Small laboratories and battery or powder workshops handle materials that air or moisture spoil. They need a bench-top vacuum glove box: a closed chamber that is pumped down, refilled with argon or nitrogen, and then worked in through two gloves by one seated person. Samples must go in and out through an antechamber while the main chamber keeps its gas. The gloves must survive every pump-down. The user also needs light and mains power inside.

Pump and gas bottle are the customer's own. The box stands in a room at 10 to 40 °C and is wiped with water and 70% ethanol, never bleach. The maker is a plate-working and machining shop with no foundry, and the volume pays for no moulds or press tools.

| Target or limit | Value |
|---|---|
| Yearly volume | 200 |
| Pressure | full vacuum (0.1 MPa from outside) in either chamber or both, without yielding; held 12 hours |
| Gas space of main chamber | at least 110 L |
| Clear view | at least 450 x 200 mm |
| Largest item passed through | 180 mm diameter, 250 mm long |
| Bench space, closed, without cord | 1200 wide, 700 deep, 600 mm high; antechamber doors also open within it |
| Mass | at most 160 kg |
| Force from each hand on any door or fastening | at most 40 N |
| Works cost | at most 3,500 euros |
| Gloves | stock box gloves for 136 mm ports |
| Pump and gas hoses | 8 mm bore |
| Mains | 230 V, 10 A |

# The design

**What vacuum does to a flat-sided box**

Full vacuum is 0.1 MPa, or 10 N on every square centimetre. A cylinder would carry that best, but two arms, a flat floor and a wide window want a box. I take 600 wide, 500 deep and 500 high outside. That leaves about 124 L of gas, and the glove ports can stand 310 mm apart.

The inside must be bare metal that can be wiped wet. Mild steel would need paint there, so I use stainless. With no bleach in use, 304 is enough, and the cost aim rules out 316L.

The side walls have no ribs and set the plate. Taken as a clamped square of 484 mm, an 8 mm wall sees 0.308 x 0.1 x 484² / 8² = 113 MPa, against a proof stress of about 210. At 6 mm it would be 200, which leaves nothing for weld distortion or the cut-outs. Going to 12 mm everywhere and dropping all ribs but the feet adds about 44 kg of plate and saves 12 kg of ribs. That makes 177 kg, over the limit. So the walls are 8 mm, and 35 x 20 flat bar stiffens the larger panels. Two bars under the floor are also the feet, two stand on the back, and one runs inside along each long edge of the window. One bar section serves all six.

A cast shell needs patterns and a foundry. I fold the shell instead: floor and back are one bent plate, front and window slope another. A flat roof and two side walls close it. Laser and press brake make these without special tools, and the two folds replace two long vacuum seams. The inside bend radius is 12 mm, 1.5 times the plate. All seams are TIG welded through.

**Seeing in**

The window leans back 24°, so a seated user looks down at the floor more squarely than through an upright pane. Its opening is 526 x 249. Acrylic is cheaper, but ethanol crazes it. I buy toughened, heat-soaked glass, 544 x 269 x 15. Its short span between the middles of its bearing strips is 259.5 mm, so the stress is about 0.62 x 0.1 x 259.5² / 15² = 19 MPa, against a strength of 120.

Glass must not touch metal. It lies between two 6 mm nitrile frames, and six 2 mm pads stand round its edge. Seat and clamp frame stand 24.5 mm apart, which leaves 9.5 for 12 mm of rubber: 21% squeeze. Welding would upset that distance, so the seat and the flange's face are milled in one set-up on the welded box. The flange is four 16 x 23 bars, about 5 kg. Cut in one piece from plate, it would start as a 32 kg blank. Thirty M6 studs in blind holes hold a 4 mm clamp frame, so no stud pierces the vacuum wall.

**Keeping the gloves alive**

A glove with air on one side and vacuum on the other would burst. A plug inside the port would have to be handled through the glove itself. I put a cover over each port outside and join the pocket behind it to the chamber through a hose and a small ball valve. Both sides of the rubber are then pumped together, and air pressure pushes the cover onto its O-ring with 0.1 x π/4 x 131² = 1.35 kN.

The cover needs preload before pumping starts. Screws would do it slowly, so I use three bought toggle latches a cover. The O-ring needs an estimated 520 N a latch. At the grip that is 520 x 3.04 / 56.5 = 28 N, where 3.04 mm is the bolt's arm with friction included and 56.5 mm the lever. Vacuum sinks the cover and slackens the latches by an estimated 0.15 mm. The levers pass dead centre by 12°, worth 0.21 mm, so they should stay shut. The hinge pin runs in slots 0.4 mm longer than they are wide, which lets the cover settle flat.

**Passing things through**

An antechamber on the back would make the box about 950 deep, so it goes through the right wall. A 220 x 5 tube takes pressure more easily than a small box. Its flanges have a 200 bore and stand 280 apart over their faces.

A door on a bar that swung outward would reach 278 mm past the flange and make the whole about 1230 wide, over the limit. The inner one would sweep half the chamber. Instead each door hangs on a crossbar that swings parallel to the flange through 110°. The pivot is 132 from the bore's axis, so the raised disc's centre is 2 x 132 x sin 55° = 216 away. Less its radius of 116, its edge just clears the 100 mm bore radius.

The inner door sits on the chamber side. In every normal transfer the antechamber is evacuated and the chamber's gas presses that door shut. The bad case is a pumped chamber with air in the antechamber: 0.1 x π/4 x 215² = 3.6 kN pushes the door off its seal. An M14 x 2 screw through the bar holds it. Tightening with 5 N m adds about 5000 / (0.2 x 14) = 1.8 kN, so I size for 5.4 kN. The bar is 35 x 30 and spans 264 between its posts. At its bored middle it sees 134 MPa. Each post takes 2.7 kN, and the pivot post's 7.7 mm thread relief sees 58 MPa.

The screw runs in a bronze nut, because stainless on stainless would gall. Three turns back the disc off by 6 mm, and a swivel keeps it from scrubbing its O-ring. A 180 N gas spring on the bar's tail carries the weight. On the outer door, shut, it gives 2.1 N m against about 4.7 from the weight, so the door stays down. Raised, it gives 6.1 against about 4.5, so the door stays up. The inner spokes are shorter and pass 35 mm over the floor.

**Gas and mains**

Four needle valves with 8 mm hose tails and two gauges screw into welded stubs, and two small nozzles bring in service hoses. Mains enters through a fused, switched inlet on the left wall and a potted feedthrough, to a lamp and a socket strip. Thin argon breaks down at 230 V, so the user must switch off before pumping.

**Order of building**

The antechamber is welded into the right wall first, its flanges and post holes are machined, and the posts go in. The shell is closed round it, the window milled, the box leak tested and powder coated outside. The inner door gear, the lamp and the socket strip go in through the window opening before the glass. Then come window, outer door, valves, gloves and covers.

**Check against the brief**

- Vacuum without yielding: to be tested. Worked stresses reach 134 MPa; I estimate 150 at the ends of the rib under the window.
- Twelve-hour hold: to be tested.
- Gas space: met, 124 L against at least 110.
- View: met, 526 x 249 against 450 x 200.
- Item 180 x 250: met, with a 200 bore, 280 between doors, and about 187 left over the bore's lowest point where a grip of the raised outer door hangs lowest.
- Space: met, about 1070 x 615 x 530 with the hoses, within 1200 x 700 x 600. The raised outer door stays below the window frame's top.
- Mass: met, about 145 kg of 160.
- Hand force: to be tested. A latch needs 28 N, or 33 with high friction. Two hands on the inner spokes need 33 N each for 5 N m. Pulling a raised door down needs 8 to 14 N by the static sum. With 250 N gas springs that would be 20 to 26, and 54 to 80 by a harsher estimate, which would miss; hence the 180 N springs. They bring the harsher figures down to at most 180/250 of that, 39 to 58, whose upper end would still miss. Before release the hold must be tried at 10 °C, where the spring should still give 5.9 N m against 4.5, and the pull at 40, where the gas pushes hardest. The inner door needs the harder pull, so it must get a weaker spring, worked out to bring the harsher figure under 40 N: raised, its weight gives only about 3.4 N m.
- Cost: not costed; parts and hours have to be priced against 3,500 euros before release. Folded 304 plate, one bar section for feet and ribs, stock gloves and bought latches and valves serve it. No made part needs a mould or press tool.
- Gloves, hoses, mains: met by 136 mm collars, 8 mm hose tails, and a 230 V inlet with a 10 A fuse.
- Gloves surviving every pump-down: missed. With a cover off or a balance valve shut they would burst, and only the user prevents it. A lock must keep the chamber's vacuum valve shut, and with the inner door open the antechamber's too, unless both covers are latched and both balance valves open; the model has none.
- Room and wiping: missed at the gauges, whose acrylic windows ethanol crazes; they need glass ones. The 304, pane, nitrile and latex stand both liquids and 10 to 40 °C.

Two safety needs are missed. Either could hurt someone, and both must be met before release. There is no relief valve, so the user must shut the gas at zero; chamber and antechamber each need one that stays tight under vacuum. Its opening pressure has to be worked out from what the bare gloves stand, and its size from the most gas that a bottle's regulator can push through the needle valve. Nothing but the user keeps the mains off during pumping; a vacuum switch on the chamber must cut both live and neutral outside the feedthrough, since the plug may go in either way round. The pressure at which it trips has to be worked out, and whether it carries the 10 A itself or through a relay. The model lacks the relief valves and the vacuum switch.

The latches have only an estimated 0.06 mm in hand past dead centre; the slackening must be measured under vacuum, and latches with more overtravel fitted if it reaches 0.21. I accept the other weak spots. The raised disc clears the bore by 0.3 mm. The door nut's spigot has a wall of only 1.95 mm outside its thread. The service valves are brass and touch the chamber's gas.

design.py (build123d, millimetres) builds the pieces and their assembly, and ends with product, the parts list, where each made piece names the folder of its shop programs. Its other words: bodies: what moves as one, the first standing still; joins: how the copies of a body hold; joints: a tree, each at 0 in the pose drawn; stops: copies that meet at the end of a range; loops: pins that close a linkage; followers: pushed along until they touch; springs: their two ends; order: each copy with the way it comes from, and how far; show: about six seconds of the product at work; carries: the load of its use; yearly: how many are made in a year; spec: the ratings, loads, sizes and flows of such a product; harnesses: wires and cables with their ends, holds and runs, cut to length; fills: oil, gas, sand, potting or vacuum in a vessel, not drawn. Part 1 of 2:

FILE: design.py
"""Stainless steel vacuum glove box with a two-door antechamber."""
from math import asin, atan2, cos, degrees, dist, hypot, radians, sin, tan

from build123d import *

# Weld beads, and the broken edges of all that a glove can reach, are left undrawn

ON_BASE = (Align.CENTER, Align.CENTER, Align.MIN)
HANGING = (Align.CENTER, Align.CENTER, Align.MAX)

# Chamber. Heights are over the floor plate's underside, depths from the front face.
WIDTH, DEPTH, HEIGHT = 600, 500, 500
KNEE, SLOPE = 220, 24
WALL, BEND_R = 8, 12  # the seams are ground to a vee outside and welded through from both sides
SPAN = WIDTH - 2 * WALL
RUN = (HEIGHT - KNEE) * tan(radians(SLOPE))
RAIL_W, RAIL_H, RAIL_L, RAIL_X = 35, 20, 485, 150
ROOF_RIB_Y, SILL_RIB_Z = 157, 204  # stiffen the window's long edges
BROW = RUN + WALL / cos(radians(SLOPE))  # where the roof meets the back of the slope

# Window
FRAME, FRAME_T, OPENING, OPENING_R = (580, 305), 4, (526, 249), 25
FLANGE_W, FLANGE_T = 16, 23  # four bars; they are faced and tapped, and the seat is milled, on the welded box
POCKET = [v - 2 * FLANGE_W for v in FRAME]
SEAT, SEAT_DEEP, SEAT_R = [v - 2 for v in POCKET], 1.5, 8
PANE, PANE_T, PANE_R = (544, 269), 15, 6  # toughened: 19 MPa under full vacuum, against a strength of 120
GASKET, CUSHION, GASKET_HOLE, GASKET_T = [v - 0.5 for v in SEAT], [v - 0.5 for v in POCKET], [v + 1 for v in OPENING], 6
PANE_Z = (FLANGE_T - SEAT_DEEP - PANE_T) / 2  # seal and cushion share 2.5 of squeeze, 21% each
PAD, PAD_T, PAD_X = (60, 11), (POCKET[1] - PANE[1]) / 2, 150  # the glass stands on two; four more, picked to suit, go in after it
STUD_PITCH, STUD_COUNT, STUD_D, STUD_HOLE = (56, 57), (11, 6), 6, 6.6
STUD_L, STUD_PROUD, STUD_TAP = 25, 11.5, 15
CORNER_R = 3

# Glove ports
PORT_X, PORT_Z = 155, 118
COLLAR_D, COLLAR_BORE, COLLAR_L, COLLAR_SPIGOT = 136, 127, 26, 131  # for box gloves of the stock 136 port size
PORT_HOLE = COLLAR_SPIGOT + 0.3
CUFF_GROOVES, CUFF_GROOVE_W, CUFF_GROOVE_DEEP, CUFF_RING, CUFF_CORD = (8, 18), 6, 1.5, 120, 4
GLOVE_T = 0.8  # the gloves lie behind the covers
COVER_D, COVER_T = 142, 10
COVER_GAP, SEAL_LIFT = GLOVE_T - 0.1, 0.25  # drawn pressed into the cuff, as at the latches' dead centre; latched, the seal lifts it against the U-bolts, 500 N each
COVER_RING, COVER_CORD, COVER_GROOVE = 124, 3.5, (128, 4.5, 2.65)  # groove: inside diameter, width, depth; the ring lies on the middle of the collar's face, squeezed 20%, and 24% with the cover on the cuff
COVER_FACE = COLLAR_L + COVER_GAP + COVER_T
HINGE_R, HINGE_PIN, TONGUE_W, HEEL, HEEL_CHAMFER = 83, 6, 34, 5, 2.5
PIN_HOLE, PIN_SLOT = 6.1, 6.5  # forks and lugs are tacked in a jig that seats in the collar; the fork's slots let the cover lie flat but not sag
PIN_L, PIN_EYE = 50, 46.8  # ISO 2341 B
BRACKET_T, BRACKET_H, BRACKET_SLOT, BRACKET_FLOOR = 12, 45, 34.6, 6
BRACKET_L = COVER_FACE + (BRACKET_T - COVER_T) / 2
COVER_SWING, COVER_TAP = 103, 4.3
BARB_X, BARB_DROP = -10, 54

# Toggle latch: X runs outward from the lever's pivot, Z up from the cover
LATCH_R, LATCH_ANGLES = 78, (60, 180, 300)
LATCH_PIVOT, LATCH_CRANK, OVERTRAVEL, LATCH_SWING = (0, 10), 13, 12, 70  # the overtravel is worth 0.21; vacuum can slacken a U-bolt by 0.15 at most
LATCH_SCREWS = [(x, y) for x in (-25, -14) for y in (-10, 10)]
LATCH_BASE_T, BOLT_D, BOLT_LEGS = 1.5, 3, 17.5
LUG_T, LUG_H, LUG_SEAT, LUG_POST, LUG_LIP = 10, 15, 10, 5, 2
HOOK = (7, LUG_SEAT - BOLT_D / 2 - SEAL_LIFT - COVER_FACE)  # lugs and forks stand 8 or more off the cuff, so that its rings roll past

# Antechamber
ANTE_Y, ANTE_Z, ANTE_L, ANTE_INSIDE = DEPTH / 2, 138, 280, 32  # the inner end has a second door like the first
TUBE_D, TUBE_WALL, RING_D, RING_T = 220, 5, 244, 4
DOOR_D, DOOR_T, DOOR_GAP, ANTE_BORE, RIM_D, RIM_T = 232, 10, 0.3, 200, 236, 10
DOOR_RING, DOOR_CORD, DOOR_GROOVE = 205, 5, (210.6, 6.6, 3.8)  # squeezed 18%, and 24% with the door hard down
TUBE_L = ANTE_L - 2 * RIM_T

# Door gear: X runs along the bar toward its pivot, Z out from the flange's face
BAR_TILT, INNER_BAR_TILT, DOOR_SWING = 36, 45, 110  # raised, a door clears the bore; the inner bar lies flatter to clear the window
BAR_W, BAR, BAR_Z, BAR_NOSE, BAR_STEP, BAR_TAIL, TAIL_T, TAIL_R, SLOT_W = 35, 30, 29.3, 14, 22, 60, 16, 12, 14
NOSE_R = {1: CORNER_R, -1: TAIL_R}  # the inner bar's upper corner is rounded to pass under the roof
BAR_FLOAT, BAR_HOLE, BAR_BEVEL, BAR_BEVEL_L = 1, 14.5, 2, 16  # float and bevel let the bar find the catch's neck
POST_R, POST_D, POST_NECK, POST_SPIGOT, POST_PLAY, WELD_PLAY = 132, 20, 12, 12, 0.03, 0.1
HEAD_D, HEAD_T, HEAD_PLAY, LEAD_IN = 25, 5, 0.5, (3, 1.5)  # the lead-in at both ends of the neck: across, high
HEAD_Z, NECK_L = BAR_Z + BAR + HEAD_PLAY, BAR + HEAD_PLAY + 2 * BAR_FLOAT
BUSH_BORE, BUSH_D, BUSH_L, CRANK, CRANK_LEAD = 14, 18, 15, 45, 6  # the lead keeps the shut door down
JOURNAL, POST_LAND, POST_RELIEF, POST_THREAD = (BUSH_BORE - 0.05, BAR + BAR_FLOAT), (10, 1.8), (7.7, 3), (10, 8)  # diameter, length; the land centres the washer
BLOCK_W, BLOCK_T, BLOCK_END = 28, 20, 14
UPRIGHT_W, UPRIGHT_L, UPRIGHT_LEAN = 25, 228, 18
STANDOFF_D, STANDOFF_SPIGOT, BALL_D, BALL_STAND, BALL_THREAD = 12, 8, 8, 9, 5
TOP_STUD, TAIL_STUD = 10, 25
SCREW_D, LEAD, TURNS, TIP_D, TIP_T, SEAT_D, SEAT_L = 14, 2, 3, 20, 4, 11, 11
THRUST_T, THRUST_BORE = 2, 6
RETAINER_D, RETAINER_T, RETAINER_PCD, SWIVEL_PLAY = 38, 9, 29, 0.3
NUT_PLATE, NUT_T, NUT_SPIGOT, NUT_SCREWS = (40, 30), 6, (18, 12), (30, 20)
HUB_D, HUB_L, HUB_Z, HUB_PIN, PIN_Z = 34, 29, 72, 4, 6
SPOKE_D, SPOKE_Z, SPOKE_TILT, SPOKE_ROOT, SPOKE_L, SPOKE_TIP, SPOKE_TURN = 10, 20, 8, 7, 84, (8, 19), 32
GRIP_L, SPOKE_RELIEF = 35, (6.2, 2.5)
INNER_SPOKE_L = 50  # the grips pass 35 over the chamber's floor
SEAT_FIT, NUT_FIT, HUB_BORE = SEAT_D - 0.03, NUT_SPIGOT[0] - 0.1, SEAT_L + 1.5
DOOR_TAP, BAR_TAP, STANDOFF_TAP = 6.1, 11.5, 12  # thread depths
TIP_Z, SHUT_HARD = DOOR_GAP + DOOR_T + THRUST_T, -360 * DOOR_GAP / LEAD
SCREW_L, SCREW_THREAD = HUB_Z - TIP_Z, 36
BALL_Z = BAR_Z + BAR - TAIL_T - BALL_STAND
STANDOFF_L = BALL_Z - BALL_STAND
STRUT_NEWTONS, STRUT_D, STRUT_ROD, STRUT_BODY = 180, 14, 6, 130  # holds 1.4 times the raised door's weight; more would make it hard to pull down

# Stubs: G1/4 for valves, G1/8 for gauges and utility valves (ISO 228), all set in thread sealant
G14, G14_PITCH, G18, G18_PITCH = 13.16, 1.337, 9.73, 0.907
SPIGOT_D, SPIGOT_L, STUB_HOLE = 9, 5, 9.2
STUB_NECK, STUB_NECK_L, STUB_THREAD, STUB_BORE = 11, 13, 12, 6
BOSS_D, BOSS_L, BOSS_TAP, BOSS_RELIEF = 18, 16, 10.5, 2
SOCKET_D, SOCKET_L, SOCKET_THREAD = 14, 18, 10
NOZZLE_COLLAR, NOZZLE_THREAD, NOZZLE_BARB, NOZZLE_BORE = 5, 9, 18, 4
BARB_TIP, BARB_WAIST, NOZZLE_RELIEF = (7, 5), (7.6, 9), (8.4, 2)  # diameter, length
TOP_STUBS = [(220 + 90 * k, 438) for k in range(3)]  # gauge, vacuum, gas
BALANCE_STUB = (63, 108)  # one in each side wall
UTILITY_STUBS = [(35, 46), (90, 46)]
ANTE_STUBS = [120 + 55 * k for k in (-1, 0, 1)]  # from the right wall: vacuum, gauge, gas; a valve sweeps 58 as it is screwed in
VALVE_AT, WHEEL_D, WHEEL_AT, VALVE_TURNS = 43, 46, 48, 4
STEM_D, STEM_PLAY, BONNET_L, BONNET_THREAD = 6, 0.1, 30, (10, 22)  # above its thread the stem touches only the packing
PACKING_D, PACKING_L, PACKING_GRIP = 10, 5, 0.04  # the gland nut presses it on the bonnet and closes its bore on the stem
GAUGE_D, GAUGE_AT = 44, 58

# Electrics
LAMP_AT, LAMP_L = (-45, 470), 400
STRIP_AT, STRIP_L = (-30, 130), 200
MAINS_AT, INLET_BOX, BOX_T, EAR = (390, 220), (130, 70, 60), 1.2, 18  # outside the left wall
INLET_X, INLET_CUT, INLET_DEEP, FEED_X, EARTH_AT = -28, (47, 27.5), 24, 38, (2, 18)
FEED_D, FEED_PITCH, FEED_BORE, FEED_IN, FEED_OUT, FEED_RING, FEED_CORD, FEED_GROOVE = 20, 1.5, 15, 14, 14, 21, 2, (21.2, 2.7, 1.55)
FEED_AT, EAR_X, STUD_FOOT = (MAINS_AT[0] + FEED_X, MAINS_AT[1]), INLET_BOX[0] / 2 + EAR - 7, 0.8


def polar(r, angle):
    return r * cos(radians(angle)), r * sin(radians(angle))


def crank_pin(hand):
    """The gas spring's ball on the crossbar's tail."""
    x, y = polar(CRANK, hand * CRANK_LEAD)
    return POST_R + x, y


def strut_length(swing):
    return dist(polar(UPRIGHT_L, UPRIGHT_LEAN + swing), polar(CRANK, CRANK_LEAD))


STROKE = strut_length(DOOR_SWING) - strut_length(0)
STUDS = [((i - (STUD_COUNT[0] - 1) / 2) * STUD_PITCH[0], (j - (STUD_COUNT[1] - 1) / 2) * STUD_PITCH[1])
         for i in range(STUD_COUNT[0]) for j in range(STUD_COUNT[1])
         if i in (0, STUD_COUNT[0] - 1) or j in (0, STUD_COUNT[1] - 1)]
TRUNNION = tuple(Vector(LATCH_PIVOT) + polar(LATCH_CRANK, degrees(atan2(LATCH_PIVOT[1] - HOOK[1], -HOOK[0])) + OVERTRAVEL))[:2]
LATCHES = [Rot(0, 0, a) * Pos(LATCH_R, 0, 0) for a in LATCH_ANGLES]
COVER_SCREWS = [(latch * Pos(*p)).position for latch in LATCHES for p in LATCH_SCREWS]
RETAINER_HOLES = [polar(RETAINER_PCD / 2, 45 + 90 * k) for k in range(4)]
NUT_HOLES = [(i * NUT_SCREWS[0] / 2, j * NUT_SCREWS[1] / 2) for i in (-1, 1) for j in (-1, 1)]
SPOKES = [Rot(0, 0, 90 * k) * Pos(HUB_D / 2, 0, SPOKE_Z) * Rot(0, 90 - SPOKE_TILT, 0) for k in range(4)]


def stack(steps, z=0):
    """Adds round steps (diameter, length), one on the other."""
    for d, length in steps:
        with Locations((0, 0, z)):
            Cylinder(d / 2, length, align=ON_BASE)
        z += length


def bore(d, start, end, places=((0, 0),)):
    """Cuts holes along Z."""
    with Locations(*[(x, y, (start + end) / 2) for x, y, *_ in places]):
        Cylinder(d / 2, abs(end - start), mode=Mode.SUBTRACT)


def tapped(d, pitch, top, depth, places=((0, 0),)):
    """Cuts blind threads, drilled two pitches deeper."""
    bore(d, top, top - depth, places)
    bore(round(d - pitch, 1), top, top - depth - 2 * pitch, places)


def hexagon(flats, z, length):
    with BuildSketch(Plane.XY.offset(z)) as section:
        RegularPolygon(flats / 2, 6, major_radius=False)
    extrude(section.sketch, amount=length)


def face_groove(z, inside, width, depth):
    with BuildSketch(Plane.XY.offset(z)) as ring:
        Circle(inside / 2 + width)
        Circle(inside / 2, mode=Mode.SUBTRACT)
    extrude(ring.sketch, amount=depth, both=True, mode=Mode.SUBTRACT)


def rim(part, z, d):
    """The round edge of that diameter at that height."""
    return [e for e in part.edges().filter_by(GeomType.CIRCLE) if abs(e.arc_center.Z - z) < 1e-4 and abs(2 * e.radius - d) < 1e-4]


# ---------------------------------------------------------------- chamber

WINDOW = Plane((0, RUN / 2, (KNEE + HEIGHT) / 2), x_dir=(1, 0, 0), z_dir=(0, -cos(radians(SLOPE)), sin(radians(SLOPE))))


def side_outline(inset=0):
    with BuildSketch() as side:
        Polygon((0, 0), (DEPTH, 0), (DEPTH, HEIGHT), (RUN, HEIGHT), (0, KNEE), align=None)
        offset(amount=-inset, kind=Kind.INTERSECTION) if inset else None
        bent = [v for v in side.vertices() if min(dist((v.X, v.Y), p) for p in ((0, KNEE), (DEPTH, 0))) < 2 * WALL]
        fillet(bent, BEND_R + WALL - inset)
    return side.sketch


def shell_section(*corners):
    """What lies within these corners of the wall's section."""
    outside, inside = side_outline(), side_outline(WALL)
    with BuildSketch() as section:
        add(outside)
        add(inside, mode=Mode.SUBTRACT)
        Polygon(*corners, align=None, mode=Mode.INTERSECT)
    return Plane.YZ * section.sketch


def make_hood():
    """Front and slope in one bent plate; its square upper edge leaves a vee for the roof's seam."""
    top = Vector(RUN, HEIGHT) + polar(WALL, -SLOPE)
    section = shell_section((0, 0), (WALL, 0), (WALL, 2 * WALL), (RUN, KNEE), top - polar(2 * WALL, 90 - SLOPE), top, (RUN, HEIGHT), (0, HEIGHT))
    with BuildPart() as hood:
        extrude(section, amount=SPAN / 2, both=True)
        with BuildSketch(WINDOW):
            RectangleRounded(*OPENING, OPENING_R)
        extrude(amount=-WALL, mode=Mode.SUBTRACT)
        with BuildSketch(WINDOW):
            RectangleRounded(*SEAT, SEAT_R)
        extrude(amount=-SEAT_DEEP, mode=Mode.SUBTRACT)
        with BuildSketch(Plane.XZ):
            with Locations((-PORT_X, PORT_Z), (PORT_X, PORT_Z)):
                Circle(PORT_HOLE / 2)
        extrude(amount=-WALL, mode=Mode.SUBTRACT)
    return hood.part


def make_pan():
    """Floor and back in one bent plate."""
    section = shell_section((WALL, 0), (DEPTH, 0), (DEPTH, HEIGHT - WALL), (DEPTH - 2 * WALL, HEIGHT - WALL), (WALL, 2 * WALL))
    with BuildPart() as pan:
        extrude(section, amount=SPAN / 2, both=True)
    return pan.part


def make_roof():
    """Its front edge is bevelled to the slope."""
    with BuildPart() as roof:
        with BuildSketch(Plane.YZ):
            Polygon((BROW - WALL * tan(radians(SLOPE)), 0), (DEPTH, 0), (DEPTH, WALL), (BROW, WALL), align=None)
        extrude(amount=SPAN / 2, both=True)
    return roof.part


def make_side_wall():
    outline = side_outline()
    with BuildPart() as wall:
        extrude(outline, amount=WALL, dir=(0, 0, 1))
        bore(STUB_HOLE, 0, WALL, [BALANCE_STUB])
    return wall.part


def make_left_wall():
    blank = make_side_wall()
    with BuildPart() as wall:
        add(blank)
        bore(FEED_D, 0, WALL, [FEED_AT])
    return wall.part


def make_right_wall():
    blank = make_side_wall()
    with BuildPart() as wall:
        add(blank)
        bore(STUB_HOLE, 0, WALL, TOP_STUBS + UTILITY_STUBS)
        bore(TUBE_D + 0.4, 0, WALL, [(ANTE_Y, ANTE_Z)])
    return wall.part


def make_rail(length=RAIL_L):
    """A foot, and the same bar as a rib."""
    with BuildPart() as rail:
        Box(RAIL_W, RAIL_H, length, align=ON_BASE)
    return rail.part


def flange_bar(axis):
    """A bar of the window's flange, along the window's X (0) or Y (1): its length, how far out its middle lies, and its studs."""
    length, out = (FRAME, POCKET)[axis][axis], (FRAME[1 - axis] - FLANGE_W) / 2
    return length, out, [(p[axis], p[1 - axis] - out) for p in STUDS if p[1 - axis] > out - FLANGE_W / 2 and abs(p[axis]) < length / 2]


def make_flange_bar(axis):
    length, _, studs = flange_bar(axis)
    with BuildPart() as bar:
        Box(length, FLANGE_W, FLANGE_T, align=ON_BASE)
        tapped(STUD_D, 1, FLANGE_T, STUD_TAP, studs)
    return bar.part


def make_clamp_frame():
    with BuildPart() as frame:
        with BuildSketch():
            RectangleRounded(*FRAME, CORNER_R)
            RectangleRounded(*OPENING, CORNER_R, mode=Mode.SUBTRACT)
        extrude(amount=FRAME_T)
        bore(STUD_HOLE, 0, FRAME_T, STUDS)
    return frame.part


def make_window_gasket(size):
    """Seal under the pane, or cushion over it."""
    with BuildPart() as gasket:
        with BuildSketch():
            RectangleRounded(*size, SEAT_R)
            RectangleRounded(*GASKET_HOLE, PANE_R, mode=Mode.SUBTRACT)
        extrude(amount=GASKET_T)
    return gasket.part


def make_setting_pad():
    with BuildPart() as pad:
        with BuildSketch():
            RectangleRounded(*PAD, 1)
        extrude(amount=PAD_T)
    return pad.part


def make_pane():
    with BuildPart() as pane:
        with BuildSketch():
            RectangleRounded(*PANE, PANE_R)
        extrude(amount=PANE_T)
    return pane.part


# ---------------------------------------------------------------- glove ports

def make_collar():
    with BuildPart() as collar:
        stack([(COLLAR_SPIGOT, WALL), (COLLAR_D, COLLAR_L)], -WALL)
        bore(COLLAR_BORE, -WALL, COLLAR_L)
        with BuildSketch(Plane.XZ):
            with Locations(*[(COLLAR_D / 2, z) for z in CUFF_GROOVES]):
                Rectangle(2 * CUFF_GROOVE_DEEP, CUFF_GROOVE_W)
        revolve(axis=Axis.Z, mode=Mode.SUBTRACT)
        chamfer(rim(collar, COLLAR_L, COLLAR_D) + rim(collar, COLLAR_L, COLLAR_BORE) + rim(collar, -WALL, COLLAR_BORE), 0.5)
    return collar.part


def cover_outline():
    with BuildSketch() as outline:
        Circle(COVER_D / 2)
        Rectangle(HINGE_R + HEEL, TONGUE_W, align=(Align.MIN, Align.CENTER))
    return outline.sketch


def make_cover(hand):
    """Z = 0 is the outer face; the hinge's tongue points along X."""
    outline = cover_outline()
    with BuildPart() as cover:
        extrude(outline, amount=COVER_T, dir=(0, 0, -1))
        chamfer(cover.edges().group_by(Axis.X)[-1].sort_by(Axis.Z)[0], HEEL_CHAMFER)
        face_groove(-COVER_T, *COVER_GROOVE)
        tapped(3, 0.5, 0, COVER_TAP, COVER_SCREWS)
        bore(5, 0, -COVER_T, [(BARB_X, -hand * BARB_DROP)])
        with Locations(Pos(HINGE_R, 0, -COVER_T / 2) * Rot(90, 0, 0)):
            Cylinder(PIN_HOLE / 2, TONGUE_W, mode=Mode.SUBTRACT)
    return cover.part


def make_hinge_bracket():
    """A fork; the cover's heel stops on the floor of its slot."""
    pin_z = COVER_FACE - COVER_T / 2
    with BuildPart() as bracket:
        Box(BRACKET_T, BRACKET_H, BRACKET_L, align=ON_BASE)
        with Locations((0, 0, pin_z - BRACKET_FLOOR)):
            Box(BRACKET_T, BRACKET_SLOT, COVER_FACE, align=ON_BASE, mode=Mode.SUBTRACT)
        with BuildSketch(Plane.XZ):
            with Locations((0, pin_z)):
                SlotOverall(PIN_SLOT, PIN_HOLE, rotation=90)
        extrude(amount=BRACKET_H / 2, both=True, mode=Mode.SUBTRACT)
    return bracket.part


def make_latch_lug():
    """A hook for the U-bolt, which lies at X = 0; Y is out from the wall."""
    gap = BOLT_D / 2 + 0.1
    with BuildPart() as lug:
        with BuildSketch() as hook:
            Polygon((-gap - LUG_POST, 0), (-gap, 0), (-gap, LUG_SEAT), (gap, LUG_SEAT), (gap + 1, LUG_SEAT - LUG_LIP),
                    (gap + 4, LUG_SEAT - LUG_LIP), (gap + 4, LUG_H), (-gap - LUG_POST, LUG_H), align=None)
            fillet(hook.vertices().filter_by_position(Axis.Y, 1, LUG_H), 1)
        extrude(amount=LUG_T)
    return lug.part


def make_latch_base():
    with BuildPart() as base:
        with BuildSketch():
            with Locations((-19, 0)):
                RectangleRounded(22, 28, 3)
        extrude(amount=LATCH_BASE_T)
        bore(3.4, 0, LATCH_BASE_T, LATCH_SCREWS)
        with BuildSketch(Plane.XZ):
            Polygon((-28, 1), (-7, 1), (3, 6), (-3, 14), (-9, 17), (-18, 17), align=None)
            with Locations(LATCH_PIVOT):
                Circle(5)
                Circle(2.05, mode=Mode.SUBTRACT)
        extrude(amount=1.5, both=True)
    return base.part


def latch_handle(grown, start, end):
    """The flat of the lever's handle, which rises a little toward its tip."""
    with BuildSketch() as flat:
        with Locations(Pos(-20, 26) * Rot(0, 0, 169) * Pos((start + end) / 2, 0)):
            RectangleRounded(end - start, 6 + 2 * grown, 1 + grown)
    return flat.sketch


def make_latch_lever():
    """Its bridge lands on the base past dead centre."""
    handle = latch_handle(0, -4, 37)
    with BuildPart() as lever:
        with BuildSketch(Plane.XZ):
            with BuildLine():
                Polyline((-20, 23), (-18, 17), (-13, 17))
                CenterArc(LATCH_PIVOT, 5.5, 180, 180)
                CenterArc(TRUNNION, 6, 0, 120)
                Line((-20, 23), (-19, 29))
            make_hull()
        extrude(amount=3.2, both=True)
        with BuildSketch(Plane.XZ):
            Polygon((-22, 0), (8, 0), (8, 31), (-13, 31), (-13, 17), (-22, 17), align=None)
        extrude(amount=1.7, both=True, mode=Mode.SUBTRACT)
        with BuildSketch(Plane.XZ):
            add(handle)
        extrude(amount=1.5, both=True)
        with Locations(Pos(LATCH_PIVOT[0], 0, LATCH_PIVOT[1]) * Rot(90, 0, 0)):
            Cylinder(2, 9)
        with Locations(Pos(TRUNNION[0], 0, TRUNNION[1]) * Rot(90, 0, 0)):
            Cylinder(3.55, 9, mode=Mode.SUBTRACT)
    return lever.part


def make_latch_grip():
    outside, inside = latch_handle(1, 2, 40), latch_handle(0, -4, 37)
    with BuildPart() as grip:
        with BuildSketch(Plane.XZ):
            add(outside)
        extrude(amount=2.8, both=True)
        fillet(grip.edges().group_by(Axis.Y)[0] + grip.edges().group_by(Axis.Y)[-1], 1.5)
        with BuildSketch(Plane.XZ):
            add(inside)
        extrude(amount=1.5, both=True, mode=Mode.SUBTRACT)
    return grip.part


BOLT_L = dist(TRUNNION, HOOK)
BOLT_LEAN = degrees(asin((TRUNNION[0] - HOOK[0]) / BOLT_L))


def make_latch_bolt():
    """U-bolt with its trunnion and four adjusting nuts."""
    half = BOLT_LEGS / 2
    with BuildPart() as bolt:
        with BuildLine(Plane.YZ) as wire:
            FilletPolyline((-half, 13), (-half, -BOLT_L), (half, -BOLT_L), (half, 13), radius=3.5)
        with BuildSketch(Plane.XY.offset(13)):
            with Locations((0, -half)):
                Circle(BOLT_D / 2)
        sweep(path=wire.line)
        Cylinder(3.5, BOLT_LEGS + 7, rotation=(90, 0, 0))
        with BuildSketch(Plane.XY.offset(3), Plane.XY.offset(-5.5)):
            with Locations((0, -half), (0, half)):
                RegularPolygon(2.75, 6, major_radius=False)
        extrude(amount=2.5)
    return bolt.part


def make_clevis_pin():
    """ISO 2341 B."""
    with BuildPart() as pin:
        stack([(HINGE_PIN, PIN_L), (10, 2)], -PIN_L)
        with Locations(Pos(0, 0, -PIN_EYE) * Rot(0, 90, 0)):
            Cylinder(0.8, HINGE_PIN, mode=Mode.SUBTRACT)
    return pin.part


def make_split_pin():
    """ISO 1234; its legs are left unspread"""
    with BuildPart() as pin:
        stack([(1.5, 10), (2.8, 3.2)], -7)
    return pin.part


def make_cover_barb():
    with BuildPart() as barb:
        stack([(5, 6), (4, 18)], -6)
        hexagon(8, 0, 4)
        with Locations((0, 0, 8), (0, 0, 13)):
            Cone(2.4, 2, 5, align=ON_BASE)
        bore(2.5, -6, 18)
    return barb.part


SLEEVE = [(0, 0, 59), (14, 40, 56), (52, 100, 48), (78, 170, 42), (90, 240, 34)]  # toward the middle, inward, radius
FINGERS = [(-33, 58), (-11, 74), (11, 80), (33, 72)]


def make_glove(hand):
    """The cuff is turned back over the collar; the sleeve lies toward the middle of the chamber, thumb up."""
    r, inner, w, t = COLLAR_D / 2, COLLAR_BORE / 2, CUFF_GROOVE_W / 2, GLOVE_T
    wrist_x, wrist_z = -hand * SLEEVE[-1][0], -WALL - 2 - SLEEVE[-1][1]

    def arm(less):
        with BuildPart() as solid:
            for aside, inward, radius in SLEEVE:
                with BuildSketch(Plane.XY.offset(-WALL - 2 - inward)):
                    with Locations((-hand * aside, 0)):
                        Circle((radius if inward else inner) - less)
            loft(ruled=True)
            for z, across, high in ((0, SLEEVE[-1][2], SLEEVE[-1][2]), (45, 22, 46), (95 - less, 13, 48)):
                with BuildSketch(Plane.XY.offset(wrist_z - z)):
                    with Locations((wrist_x, 0)):
                        Ellipse(across - less, high - less)
            loft(ruled=True)
            digits = [(Pos(wrist_x, y, wrist_z - 85), length) for y, length in FINGERS]
            for place, length in digits + [(Pos(wrist_x, 25, wrist_z - 25) * Rot(45, 0, 0), 62)]:
                with BuildSketch(Plane(place * Rot(90, 0, 0))):
                    with BuildLine():
                        Polyline((0, -length - 8.5 + less), (0, 0), (8.5 - less, 0), (8.5 - less, -length))
                        RadiusArc((8.5 - less, -length), (0, -length - 8.5 + less), 8.5 - less)
                    make_face()
                revolve(axis=Axis(place))
        return solid.part

    outside, inside = arm(0), arm(t)
    with BuildPart() as glove:
        add(outside)
        add(inside, mode=Mode.SUBTRACT)
        with BuildSketch(Plane.XZ):
            Polygon((inner - t, -WALL - 2), (inner, -WALL - 2), (inner, 1), (r + t, 1), (r + t, COLLAR_L + t), (inner - t, COLLAR_L + t), align=None)
            Polygon((inner, 0), (r, 0), (r, COLLAR_L), (inner, COLLAR_L), align=None, mode=Mode.SUBTRACT)
            with Locations(*[(r, z) for z in CUFF_GROOVES]):
                Rectangle(2 * CUFF_GROOVE_DEEP, 2 * w)
            with Locations(*[(r + t, z) for z in CUFF_GROOVES]):
                Rectangle(2 * CUFF_GROOVE_DEEP, 2 * (w - t), mode=Mode.SUBTRACT)
            Polygon((r + t, 0), (r + 5, 0), (r + 5, COLLAR_L), (r + t, COLLAR_L), align=None, mode=Mode.SUBTRACT)
        revolve(axis=Axis.Z)
    return glove.part


# ---------------------------------------------------------------- antechamber and doors

TUBE_STUBS = [ANTE_INSIDE - RIM_T + x for x in ANTE_STUBS]


def make_tube():
    with BuildPart() as tube:
        stack([(TUBE_D, TUBE_L)])
        bore(TUBE_D - 2 * TUBE_WALL, 0, TUBE_L)
        with Locations(*[Pos(0, TUBE_D / 2, z) * Rot(90, 0, 0) for z in TUBE_STUBS]):
            Cylinder(STUB_HOLE / 2, 4 * TUBE_WALL, mode=Mode.SUBTRACT)
    return tube.part


def make_wall_ring():
    with BuildPart() as ring:
        stack([(RING_D, RING_T)])
        bore(TUBE_D + 0.4, 0, RING_T)
    return ring.part


def make_door_flange():
    with BuildPart() as flange:
        stack([(RIM_D, RIM_T)], -RIM_T)
        bore(ANTE_BORE, -RIM_T, 0)
        chamfer(rim(flange, 0, RIM_D) + rim(flange, 0, ANTE_BORE), 0.5)
        face_groove(0, *DOOR_GROOVE)
    return flange.part


def make_door():
    with BuildPart() as door:
        stack([(DOOR_D, DOOR_T)])
        chamfer(door.edges().filter_by(GeomType.CIRCLE), 0.5)
        tapped(4, 0.7, DOOR_T, DOOR_TAP, RETAINER_HOLES)
    return door.part


def saddle_centre(hand):
    """The antechamber's axis, seen from a post."""
    return polar(-POST_R, -hand * UPRIGHT_LEAN)


def saddle_outline(hand, length, width):
    """A bar that stands on the tube, with the post at its origin."""
    with BuildSketch() as outline:
        with Locations((length + BLOCK_END, 0)):
            RectangleRounded(length + POST_R / 2, width, CORNER_R, align=(Align.MAX, Align.CENTER))
        with Locations(saddle_centre(hand)):
            Circle(TUBE_D / 2, mode=Mode.SUBTRACT)
    return outline.sketch


def make_catch_block():
    outline = saddle_outline(0, 0, BLOCK_W)
    with BuildPart() as block:
        extrude(outline, amount=BLOCK_T, dir=(0, 0, -1))
        bore(RIM_D, -RIM_T, 0, [saddle_centre(0)])
        bore(POST_SPIGOT, -BLOCK_T, 0)
    return block.part


def make_upright(hand):
    outline = saddle_outline(hand, UPRIGHT_L, UPRIGHT_W)
    with BuildPart() as upright:
        extrude(outline, amount=BLOCK_T, dir=(0, 0, -1))
        bore(RIM_D, -RIM_T, 0, [saddle_centre(hand)])
        bore(POST_SPIGOT, -BLOCK_T, 0)
        bore(STANDOFF_SPIGOT, -BLOCK_T, 0, [(UPRIGHT_L, 0)])
    return upright.part


def make_pivot_post():
    with BuildPart() as post:
        stack([(POST_SPIGOT - POST_PLAY, BLOCK_T), (POST_D, BAR_Z + BAR - JOURNAL[1]), JOURNAL, POST_LAND, POST_RELIEF, POST_THREAD], -BLOCK_T)
        chamfer(post.edges().group_by(Axis.Z)[-1], 1)
    return post.part


def make_catch_post():
    """Cones at both ends of the neck lead the crossbar in."""
    across, high = LEAD_IN
    foot = HEAD_Z - NECK_L
    with BuildPart() as post:
        stack([(POST_SPIGOT - POST_PLAY, BLOCK_T), (POST_D, foot - high), (POST_NECK, NECK_L + 2 * high), (HEAD_D, HEAD_T - high)], -BLOCK_T)
        with Locations((0, 0, foot)):
            Cone(POST_D / 2, POST_D / 2 - across, high, align=HANGING)
        with Locations((0, 0, HEAD_Z)):
            Cone(HEAD_D / 2 - across, HEAD_D / 2, high, align=ON_BASE)
        chamfer(rim(post, HEAD_Z + HEAD_T, HEAD_D), 1)
    return post.part


def make_standoff():
    with BuildPart() as standoff:
        stack([(STANDOFF_SPIGOT - WELD_PLAY, BLOCK_T), (STANDOFF_D, STANDOFF_L)], -BLOCK_T)
        tapped(BALL_THREAD, 0.8, STANDOFF_L, STANDOFF_TAP)
    return standoff.part


def make_crossbar(hand):
    """The slot drops over the catch post; the thinner tail carries the gas spring's ball."""
    with BuildPart() as bar:
        with BuildSketch() as outline:
            with Locations((-POST_R - BAR_NOSE, 0)):
                Rectangle(2 * POST_R + BAR_NOSE + BAR_TAIL, BAR_W, align=(Align.MIN, Align.CENTER))
            fillet(outline.vertices().group_by(Axis.X)[-1], TAIL_R)
            for side, radius in ((hand, NOSE_R[hand]), (-hand, CORNER_R)):
                fillet(outline.vertices().sort_by_distance((-POST_R - BAR_NOSE, side * BAR_W / 2))[0], radius)
            with Locations((-POST_R, -hand * (BAR_W + SLOT_W - POST_NECK) / 2)):
                SlotCenterToCenter(BAR_W, SLOT_W, rotation=90, mode=Mode.SUBTRACT)
        extrude(amount=BAR)
        with Locations((BAR_BEVEL_L - POST_R, -hand * (BAR_W / 2 + 1), BAR)):
            Cone(0, BAR_BEVEL + 1, BAR_BEVEL + 1, align=HANGING, mode=Mode.SUBTRACT)
            Box(2 * BAR_BEVEL_L, *[(BAR_BEVEL + 1) * 2 ** 0.5] * 2, rotation=(45, 0, 0), align=(Align.MAX, Align.CENTER, Align.CENTER), mode=Mode.SUBTRACT)
        with Locations((POST_R + BAR_STEP, 0, 0)):
            Box(BAR_TAIL, BAR_W, BAR - TAIL_T, align=(Align.MIN, Align.CENTER, Align.MIN), mode=Mode.SUBTRACT)
        bore(BUSH_D, 0, BAR, [(POST_R, 0)])
        bore(BALL_THREAD + 0.5, 0, BAR, [crank_pin(hand)])
        bore(BAR_HOLE, 0, BAR)
        bore(NUT_SPIGOT[0], BAR - NUT_SPIGOT[1] - 0.5, BAR)
        tapped(5, 0.8, BAR, BAR_TAP, NUT_HOLES)
    return bar.part


def make_door_nut():
    with BuildPart() as nut:
        with BuildSketch():
            RectangleRounded(*NUT_PLATE, CORNER_R)
        extrude(amount=NUT_T)
        stack([(NUT_FIT, NUT_SPIGOT[1])], -NUT_SPIGOT[1])
        bore(SCREW_D, -NUT_SPIGOT[1], NUT_T)
        bore(5.5, 0, NUT_T, NUT_HOLES)
    return nut.part


def make_door_screw():
    with BuildPart() as screw:
        stack([(TIP_D, TIP_T), (SCREW_D, SCREW_L - TIP_T), (SEAT_FIT, SEAT_L)])
        chamfer(rim(screw, SCREW_L, SCREW_D), 1)
        chamfer(rim(screw, SCREW_L + SEAT_L, SEAT_FIT), 0.5)
        with Locations(Pos(0, 0, SCREW_L + PIN_Z) * Rot(0, 0, 45) * Rot(0, 90, 0)):
            Cylinder(HUB_PIN / 2, SEAT_D, mode=Mode.SUBTRACT)
    return screw.part


def make_thrust_washer():
    with BuildPart() as washer:
        stack([(TIP_D, THRUST_T)])
        bore(THRUST_BORE, 0, THRUST_T)
    return washer.part


def make_retainer():
    """Holds the screw's tip to the door, and lets it turn."""
    with BuildPart() as retainer:
        stack([(RETAINER_D, RETAINER_T)])
        chamfer(rim(retainer, RETAINER_T, RETAINER_D), 0.5)
        bore(SCREW_D + SWIVEL_PLAY, 0, RETAINER_T)
        bore(TIP_D + SWIVEL_PLAY, 0, THRUST_T + TIP_T + SWIVEL_PLAY)
        bore(4.5, 0, RETAINER_T, RETAINER_HOLES)
    return retainer.part


def make_hub():
    with BuildPart() as hub:
        stack([(HUB_D, HUB_L)])
        chamfer(hub.edges().filter_by(GeomType.CIRCLE), 1)
        bore(SEAT_D, 0, HUB_BORE)
        with Locations(Pos(0, 0, PIN_Z) * Rot(0, 0, 45) * Rot(0, 90, 0)):
            Cylinder(HUB_PIN / 2, HUB_D, mode=Mode.SUBTRACT)
        with Locations(*SPOKES):
            bore(SPOKE_D, 1, -SPOKE_ROOT)
    return hub.part


def make_spoke(shank):
    d, length = SPOKE_TIP
    with BuildPart() as spoke:
        stack([(SPOKE_D, shank), SPOKE_RELIEF, (d, length - SPOKE_RELIEF[1])], -SPOKE_ROOT)
        chamfer(spoke.edges().group_by(Axis.Z)[-1], 0.9)
    return spoke.part


def make_spoke_grip():
    with BuildPart() as grip:
        with BuildSketch(Plane.XZ) as half:
            Polygon((0, 0), (6, 0), (7.5, GRIP_L), (0, GRIP_L), align=None)
            fillet(half.vertices().sort_by(Axis.X)[-1], 4)
        revolve(axis=Axis.Z)
        bore(SPOKE_TIP[0], 0, SPOKE_TIP[1] + 3)
    return grip.part


def make_bush():
    with BuildPart() as bush:
        stack([(BUSH_D + 0.035, BUSH_L)])  # s6
        bore(BUSH_BORE, 0, BUSH_L)
    return bush.part


def make_ball_stud(length):
    """DIN 71803; the ball's centre is the origin."""
    with BuildPart() as stud:
        Sphere(BALL_D / 2)
        stack([(BALL_THREAD, length), (4, BALL_STAND)], -BALL_STAND - length)
        hexagon(8, -BALL_STAND, 3)
    return stud.part


def ball_socket(mouth):
    """A gas spring's end fitting, DIN 71805; its mouth looks along mouth * Y. Its snap ring is left out"""
    Sphere(6)
    Cylinder(3.5, 12, align=ON_BASE)
    Sphere(BALL_D / 2 + 0.05, mode=Mode.SUBTRACT)
    Cylinder(BALL_D / 2 + 0.05, 7, rotation=(-90 * mouth, 0, 0), align=ON_BASE, mode=Mode.SUBTRACT)


def make_gas_cylinder():
    with BuildPart() as cylinder:
        stack([(STRUT_D, STRUT_BODY)], 12)
        fillet(cylinder.edges().filter_by(GeomType.CIRCLE), 2)
        ball_socket(-1)
        bore(STRUT_D - 2, 20, STRUT_BODY + 2)
        bore(STRUT_ROD + 0.1, 20, STRUT_BODY + 12)
    return cylinder.part


def make_gas_rod():
    """Its piston meets the cylinder's end when the door is fully up."""
    reach = strut_length(DOOR_SWING) - STRUT_BODY - 2
    with BuildPart() as rod:
        stack([(STRUT_ROD, reach - 12), (STRUT_D - 2.1, 6)], 12)
        ball_socket(1)
    return rod.part


# ---------------------------------------------------------------- stubs, valves and gauges

def make_valve_stub():
    top = STUB_NECK_L + BOSS_L
    with BuildPart() as stub:
        stack([(SPIGOT_D, SPIGOT_L), (STUB_NECK, STUB_NECK_L), (BOSS_D, BOSS_L)], -SPIGOT_L)
        chamfer(rim(stub, top, BOSS_D), 0.5)
        bore(STUB_BORE, -SPIGOT_L, top)
        tapped(G14, G14_PITCH, top, BOSS_TAP)
    return stub.part


def make_balance_stub():
    top = BOSS_L + BOSS_RELIEF + STUB_THREAD
    with BuildPart() as stub:
        stack([(SPIGOT_D, SPIGOT_L), (BOSS_D, BOSS_L), (STUB_NECK, BOSS_RELIEF), (G14, STUB_THREAD)], -SPIGOT_L)
        chamfer(rim(stub, top, G14), 0.9)
        bore(STUB_BORE, -SPIGOT_L, top)
    return stub.part


def make_gauge_socket():
    with BuildPart() as socket:
        stack([(SPIGOT_D, SPIGOT_L), (SOCKET_D, SOCKET_L)], -SPIGOT_L)
        chamfer(rim(socket, SOCKET_L, SOCKET_D), 0.5)
        bore(NOZZLE_BORE, -SPIGOT_L, SOCKET_L)
        tapped(G18, G18_PITCH, SOCKET_L, SOCKET_THREAD)
    return socket.part


def make_utility_nozzle():
    """Through the wall: a barb for 8 mm hose inside, a thread for the valve outside."""
    tip = -WALL - NOZZLE_BARB
    with BuildPart() as nozzle:
        with Locations((0, 0, tip)):
            Cone(BARB_TIP[0] / 2, SPIGOT_D / 2, BARB_TIP[1], align=ON_BASE)
        stack([(SPIGOT_D, 1), BARB_WAIST, (SPIGOT_D, -tip - BARB_TIP[1] - 1 - BARB_WAIST[1]), (SOCKET_D, NOZZLE_COLLAR),
               NOZZLE_RELIEF, (G18, NOZZLE_THREAD - NOZZLE_RELIEF[1])], tip + BARB_TIP[1])
        chamfer(rim(nozzle, NOZZLE_COLLAR + NOZZLE_THREAD, G18), 0.6)
        bore(NOZZLE_BORE, tip, NOZZLE_COLLAR + NOZZLE_THREAD)
    return nozzle.part


def hose_tail(z, flats, nut, d, length):
    hexagon(flats, z, nut)
    stack([(d, length)], z + nut)
    with Locations(*[(0, 0, z + nut + length - 5 * k) for k in (0, 1)]):
        Cone(0.6 * d, d / 2, 5, align=HANGING)


STEM = Rot(90, 0, 0)  # a valve's flow runs along Z, its stem along -Y
VALVE_FOOT = STUB_NECK_L + BOSS_L + 1 - VALVE_AT
VALVE_MOUTH = VALVE_FOOT - 9.5


def make_needle_valve():
    """The inlet leads under the seat, the outlet leaves above it.
    The gland nut, which holds the packing, is drawn in one with the body"""
    with BuildPart() as body:
        stack([(G14, VALVE_FOOT - VALVE_MOUTH)], VALVE_MOUTH)
        hexagon(17, VALVE_FOOT, 31)
        with Locations((0, 0, 2)):
            Box(20, 19, 26)
        hose_tail(VALVE_FOOT + 31, 15, 7, 7.6, 24)
        with BuildSketch(Plane.XZ.offset(9), Plane.XZ.offset(26)):
            RegularPolygon(7.5, 6, major_radius=False)
        extrude(amount=11)
        with Locations(STEM):
            Cylinder(6, BONNET_L, align=ON_BASE)
            Cylinder(5, 8, align=ON_BASE, mode=Mode.SUBTRACT)
            bore(STEM_D, 0, BONNET_THREAD[1])
            bore(STEM_D + STEM_PLAY, BONNET_THREAD[1], WHEEL_AT)
            bore(PACKING_D, BONNET_L, BONNET_L + PACKING_L)
            Cylinder(2, 6, align=HANGING, mode=Mode.SUBTRACT)
        bore(7, VALVE_MOUTH, -8)
        bore(12.5, -11, -8)
        bore(4, -8, 0, [(0, 4)])
        bore(4, 0, 14, [(0, -4)])
        bore(12.5, 10, 14)
        bore(5, 10, 50)
    return body.part


def make_valve_packing():
    """Seals the stem, and its friction keeps the wheel where it is set."""
    with BuildPart() as packing:
        stack([(PACKING_D, PACKING_L)])
        bore(STEM_D - PACKING_GRIP, 0, PACKING_L)
    return packing.part


def make_valve_stem():
    with BuildPart() as stem:
        with Locations((0, 0, -2)):
            Cone(1, 3, 4, align=ON_BASE)
        stack([(STEM_D, WHEEL_AT - 2), (5, 10)], 2)
        hexagon(8, WHEEL_AT + 5, 3.5)
    return stem.part


def make_handwheel():
    with BuildPart() as wheel:
        with BuildSketch():
            Circle(WHEEL_D / 2 - 2.5)
            with PolarLocations(WHEEL_D / 2 - 4, 8):
                Circle(4)
            Circle(WHEEL_D / 2 - 6.5, mode=Mode.SUBTRACT)
            Circle(12)
            Circle(9, mode=Mode.SUBTRACT)
            for spoke in range(4):
                Rectangle(WHEEL_D - 10, 3.5, rotation=45 * spoke)
            Circle(7)
            Circle(2.5, mode=Mode.SUBTRACT)
        extrude(amount=5)
    return wheel.part


def ball_valve(flats, mouth, thread, ball, tail):
    """Body of a ball valve from its threaded mouth to its hose tail."""
    hexagon(flats, mouth, -2 * mouth)
    Sphere(flats / 2 + 1.5)
    hose_tail(-mouth, flats - 3, *tail)
    with Locations(STEM):
        Cylinder(ball / 2 - 0.5, flats / 2 + 4, align=ON_BASE)
        Cylinder(2.05, flats, align=ON_BASE, mode=Mode.SUBTRACT)
    Sphere(ball / 2 + 0.05, mode=Mode.SUBTRACT)
    bore(thread[0], mouth, mouth + thread[1])
    bore(ball / 2 - 1, mouth, -mouth)
    bore(tail[1] - 1.5, 0, 60)


BALANCE_AT, UTILITY_AT = 38, 19
BALANCE_MOUTH = BOSS_L + BOSS_RELIEF + 1 - BALANCE_AT


def make_balance_valve():
    with BuildPart() as body:
        ball_valve(17, BALANCE_MOUTH, (G14, STUB_THREAD), 12, (7, 4, 16))
    return body.part


def make_utility_valve():
    with BuildPart() as body:
        ball_valve(12, NOZZLE_COLLAR + 1 - UTILITY_AT, (G18, NOZZLE_THREAD - 0.5), 8, (2.5, 6, 10))
    return body.part


def make_valve_ball(d, neck):
    """Ball, stem and nut; the bore lies along Y."""
    with BuildPart() as ball:
        Sphere(d / 2)
        stack([(4, neck + 6)])
        hexagon(7, neck + 2.5, 3)
        Cylinder(d / 4 - 0.5, d, rotation=(90, 0, 0), mode=Mode.SUBTRACT)
    return ball.part


def make_valve_lever(length, width):
    with BuildPart() as lever:
        with BuildSketch():
            with Locations((0, length / 2)):
                SlotCenterToCenter(length, width, rotation=90)
            Circle(2, mode=Mode.SUBTRACT)
        extrude(amount=2.5)
        fillet(lever.faces().sort_by(Axis.Z)[-1].outer_wire().edges(), 1)
    return lever.part


def make_gauge_case():
    """The dial looks along Z, the stem points along -Y."""
    with BuildPart() as case:
        stack([(GAUGE_D, 16), (GAUGE_D - 1.5, 5.5)], -9)
        fillet(rim(case, -9, GAUGE_D), 1)
        bore(GAUGE_D - 3, 7, 13)
        bore(2.05, 2, 7)
        with Locations((0, -GAUGE_D / 2, 0)):
            Box(10, 4, 10, mode=Mode.SUBTRACT)
    return case.part


def make_gauge_bezel():
    with BuildPart() as bezel:
        stack([(GAUGE_D + 1, 6.5)])
        fillet(rim(bezel, 6.5, GAUGE_D + 1), 1.5)
        bore(GAUGE_D - 1.5, 0, 5.5)
        bore(GAUGE_D - 5, 0, 6.5)
    return bezel.part


def make_gauge_stem():
    reach = GAUGE_AT - GAUGE_D / 2 + 2 - SOCKET_L
    with BuildPart() as stem:
        stack([(G18, 12)], -8)
        with Locations((0, 0, 2)):
            Box(10, 10, reach - 2, align=ON_BASE)
        bore(2, -8, 5)
    return stem.part


def make_gauge_dial():
    with BuildPart() as dial:
        stack([(GAUGE_D - 3, 1)])
        bore(2.5, 0, 1)
        with BuildSketch(Plane.XY.offset(1)):
            with PolarLocations(17, 11, -45, 270, endpoint=True):
                Rectangle(4, 0.7)
        extrude(amount=-0.3, mode=Mode.SUBTRACT)
    return dial.part


def make_gauge_pointer():
    with BuildPart() as pointer:
        with BuildSketch():
            Polygon((-7, -1.3), (16, -0.4), (16, 0.4), (-7, 1.3), align=None)
            Circle(2.2)
        extrude(amount=0.6)
        stack([(2, 7)], -7)
    return pointer.part


def make_gauge_glass():
    with BuildPart() as glass:
        stack([(GAUGE_D - 3, 1.5)])
    return glass.part


# ---------------------------------------------------------------- electrics

def mounting_ears(length):
    with BuildSketch() as ears:
        SlotCenterToCenter(length + 20, 14)
    extrude(ears.sketch, amount=2)
    bore(10.4, 0, 0.9, [(-length / 2 - 10, 0), (length / 2 + 10, 0)])
    bore(4.5, 0, 2, [(-length / 2 - 10, 0), (length / 2 + 10, 0)])


def make_lamp_batten():
    with BuildPart() as batten:
        mounting_ears(LAMP_L)
        Box(LAMP_L, 22, 14, align=ON_BASE)
        with Locations((-LAMP_L / 2 + 6, 0, 0), (LAMP_L / 2 - 6, 0, 0)):
            Box(12, 22, 34, align=ON_BASE)
        with Locations((0, 0, 23)):
            Cylinder(8, LAMP_L - 14, rotation=(0, 90, 0), mode=Mode.SUBTRACT)
    return batten.part


def make_lamp_tube():
    with BuildPart() as tube:
        Cylinder(8, LAMP_L - 14, rotation=(0, 90, 0))
    return tube.part


def make_socket_strip():
    with BuildPart() as strip:
        mounting_ears(STRIP_L)
        with BuildSketch():
            RectangleRounded(STRIP_L, 50, 4)
        extrude(amount=34)
        bore(38, 24, 34, [(-25 + 45 * k, 0) for k in range(3)])
        bore(5, 14, 24, [(-25 + 45 * k, y) for k in range(3) for y in (-9.5, 9.5)])
        with Locations((-72, 0, 34)):
            Box(14, 24, 4, align=ON_BASE)
    return strip.part

def make_mains_plug():
    with BuildPart() as plug:
        stack([(12, 20), (36, 32)])
        with Locations((-9.5, 0, 52), (9.5, 0, 52)):
            Cylinder(2.4, 19, align=ON_BASE)
    return plug.part


def make_feedthrough():
    """Its shell; an O-ring seals it to the wall."""
    with BuildPart() as feed:
        stack([(FEED_D, FEED_IN + FEED_OUT)], -FEED_IN)
        hexagon(30, 0, 7)
        face_groove(0, *FEED_GROOVE)
        bore(FEED_BORE, -FEED_IN, FEED_OUT)
    return feed.part


def make_feedthrough_core():
    """Resin, cast round three solid pins and the joints with their leads, which are left undrawn"""
    with BuildPart() as core:
        stack([(FEED_BORE, FEED_IN + FEED_OUT)], -FEED_IN)
    return core.part


def make_inlet_box():
    """Folded from sheet and open toward the wall; its two ears lie on weld studs."""
    (x, y, z), t = [v - BOX_T / 2 for v in (INLET_BOX[0] / 2, INLET_BOX[1] / 2, INLET_BOX[2])], BOX_T
    ear, tip = STUD_FOOT + t / 2, INLET_BOX[0] / 2 + EAR
    with BuildPart() as box:
        for plane, corners, half in ((Plane.XZ, [(-tip, ear), (-x, ear), (-x, z), (x, z), (x, ear), (tip, ear)], y - 1.5 * t),
                                     (Plane.YZ, [(-y, 0.5), (-y, z), (y, z), (y, 0.5)], x - 1.5 * t)):
            with BuildSketch(plane):
                with BuildLine():
                    FilletPolyline(*corners, radius=1.5 * t)
                trace(line_width=t)
            extrude(amount=half, both=True)
        with Locations((INLET_X, 0, z)):
            Box(*INLET_CUT, t, mode=Mode.SUBTRACT)
        bore(4.5, 0, 2 * ear, [(-EAR_X, 0), (EAR_X, 0)])
    return box.part


def make_mains_inlet():
    """IEC 60320 C14 socket, fuse drawer and rocker in one snap-in body; Z = 0 is the panel's face."""
    length, width = [v - 0.2 for v in INLET_CUT]
    with BuildPart() as inlet:
        Box(length, width, INLET_DEEP, align=HANGING)
        Box(length + 3, width + 3, 2.5, align=ON_BASE)
        with Locations((-13, 0, 2.5)):
            Box(17.6, 25.6, 17.5, align=HANGING, mode=Mode.SUBTRACT)
        with Locations((-11, -7, -15), (-11, 7, -15), (-15, 0, -15)):
            Box(4, 2, 15, align=ON_BASE)
        with Locations((2, 0, 2.5)):
            Box(8, 22, 0.6, align=ON_BASE)
        with Locations(Pos(15, 0, 2.5) * Rot(8, 0, 0)):
            Box(12, 19, 5)
        with BuildSketch(Plane.XZ):
            for s in (1, -1):
                Polygon((s * length / 2, -9), (s * (length / 2 + 0.6), -BOX_T - 0.05), (s * length / 2, -BOX_T - 0.05), align=None)
        extrude(amount=4, both=True)
    return inlet.part


# ---------------------------------------------------------------- standard parts

def make_set_screw(d, length):
    with BuildPart() as screw:
        stack([(d, length)], -length)
        with BuildSketch():
            RegularPolygon(d / 4, 6, major_radius=False)
        extrude(amount=-3.5, mode=Mode.SUBTRACT)
    return screw.part


def make_spring_pin():
    """ISO 8752, as it sits with its slit shut; free, it is 0.5 larger."""
    with BuildPart() as pin:
        stack([(HUB_PIN, 32)])
        bore(HUB_PIN - 1.6, 0, 32)
    return pin.part


def make_weld_stud():
    with BuildPart() as stud:
        stack([(10, STUD_FOOT), (4, 6 - STUD_FOOT)])
    return stud.part


def make_washer(hole, d, thick):
    with BuildPart() as washer:
        stack([(d, thick)])
        bore(hole, 0, thick)
    return washer.part


def make_lock_nut():
    with BuildPart() as nut:
        hexagon(8, 0, 4.7)
        stack([(7.5, 6.2)])
        bore(BALL_THREAD, 0, 6.2)
    return nut.part


def make_dome_nut(d, flats):
    with BuildPart() as nut:
        stack([(0.95 * flats, 2 * d)])
        fillet(nut.edges().group_by(Axis.Z)[-1], 0.45 * flats)
        hexagon(flats, 0, 0.8 * d)
        bore(d, 0, 1.2 * d)
    return nut.part


def make_cap_screw(d, length):
    with BuildPart() as screw:
        stack([(d, length), (1.5 * d + 1, d)], -length)
        with BuildSketch(Plane.XY.offset(d)):
            RegularPolygon((d - 1) / 2, 6, major_radius=False)
        extrude(amount=-0.55 * d, mode=Mode.SUBTRACT)
    return screw.part


def make_pan_screw():
    with BuildPart() as screw:
        stack([(3, 5), (5.6, 2.4)], -5)
        fillet(screw.edges().group_by(Axis.Z)[-1], 1.2)
        with Locations((0, 0, 2.4)):
            Box(3, 0.7, 2.6, mode=Mode.SUBTRACT)
            Box(0.7, 3, 2.6, mode=Mode.SUBTRACT)
    return screw.part


def make_o_ring(seat, cord):
    """As it sits: stretched over its seat, and a few tenths into it."""
    with BuildPart() as ring:
        Torus((seat - 0.4 + cord) / 2, cord / 2)
    return ring.part


# ---------------------------------------------------------------- places

def frame(origin, x, z):
    return Plane(origin, x_dir=x, z_dir=z).location


def up(z):
    return Pos(0, 0, z)


BOX = up(RAIL_H)
GLAZING = BOX * WINDOW.location
SIDES = (1, -1)  # right, left; for doors: outer, inner
FLANGE_BARS = [[GLAZING * Rot(0, 0, 90 * axis + turn) * Pos(0, flange_bar(axis)[1]) for turn in (0, 180)] for axis in (0, 1)]
PADS = [bar * Pos(x, -FLANGE_W / 2, PANE_Z + PANE_T / 2) * Rot(90, 0, 0)
        for bars, places in zip(FLANGE_BARS, ((-PAD_X, PAD_X), (0,))) for bar in bars[::-1] for x in places]
PORTS = [BOX * frame((s * PORT_X, 0, PORT_Z), (s, 0, 0), (0, -1, 0)) for s in SIDES]
COVERS = [port * up(COVER_FACE) for port in PORTS]
HINGES = [BOX * Pos(s * (PORT_X + HINGE_R), COVER_T / 2 - COVER_FACE, PORT_Z + BRACKET_H / 2) * Rot(0, 0, -90) for s in SIDES]
BARBS = [cover * Pos(BARB_X, -s * BARB_DROP) for cover, s in zip(COVERS, SIDES)]
CLAMPS = [cover * latch for cover in COVERS for latch in LATCHES]
BOLT = Pos(TRUNNION[0], 0, TRUNNION[1]) * Rot(0, BOLT_LEAN, 0)

TUBE = BOX * frame((WIDTH / 2 - ANTE_INSIDE + RIM_T, ANTE_Y, ANTE_Z), (0, 1, 0), (1, 0, 0))
DOORS = [TUBE * up(TUBE_L + RIM_T) * Rot(0, 0, 90 - BAR_TILT), TUBE * up(-RIM_T) * Rot(0, 0, 90 - INNER_BAR_TILT) * Rot(180, 0, 0)]
HUBS = [door * up(HUB_Z) * Rot(0, 0, SPOKE_TURN) for door in DOORS]
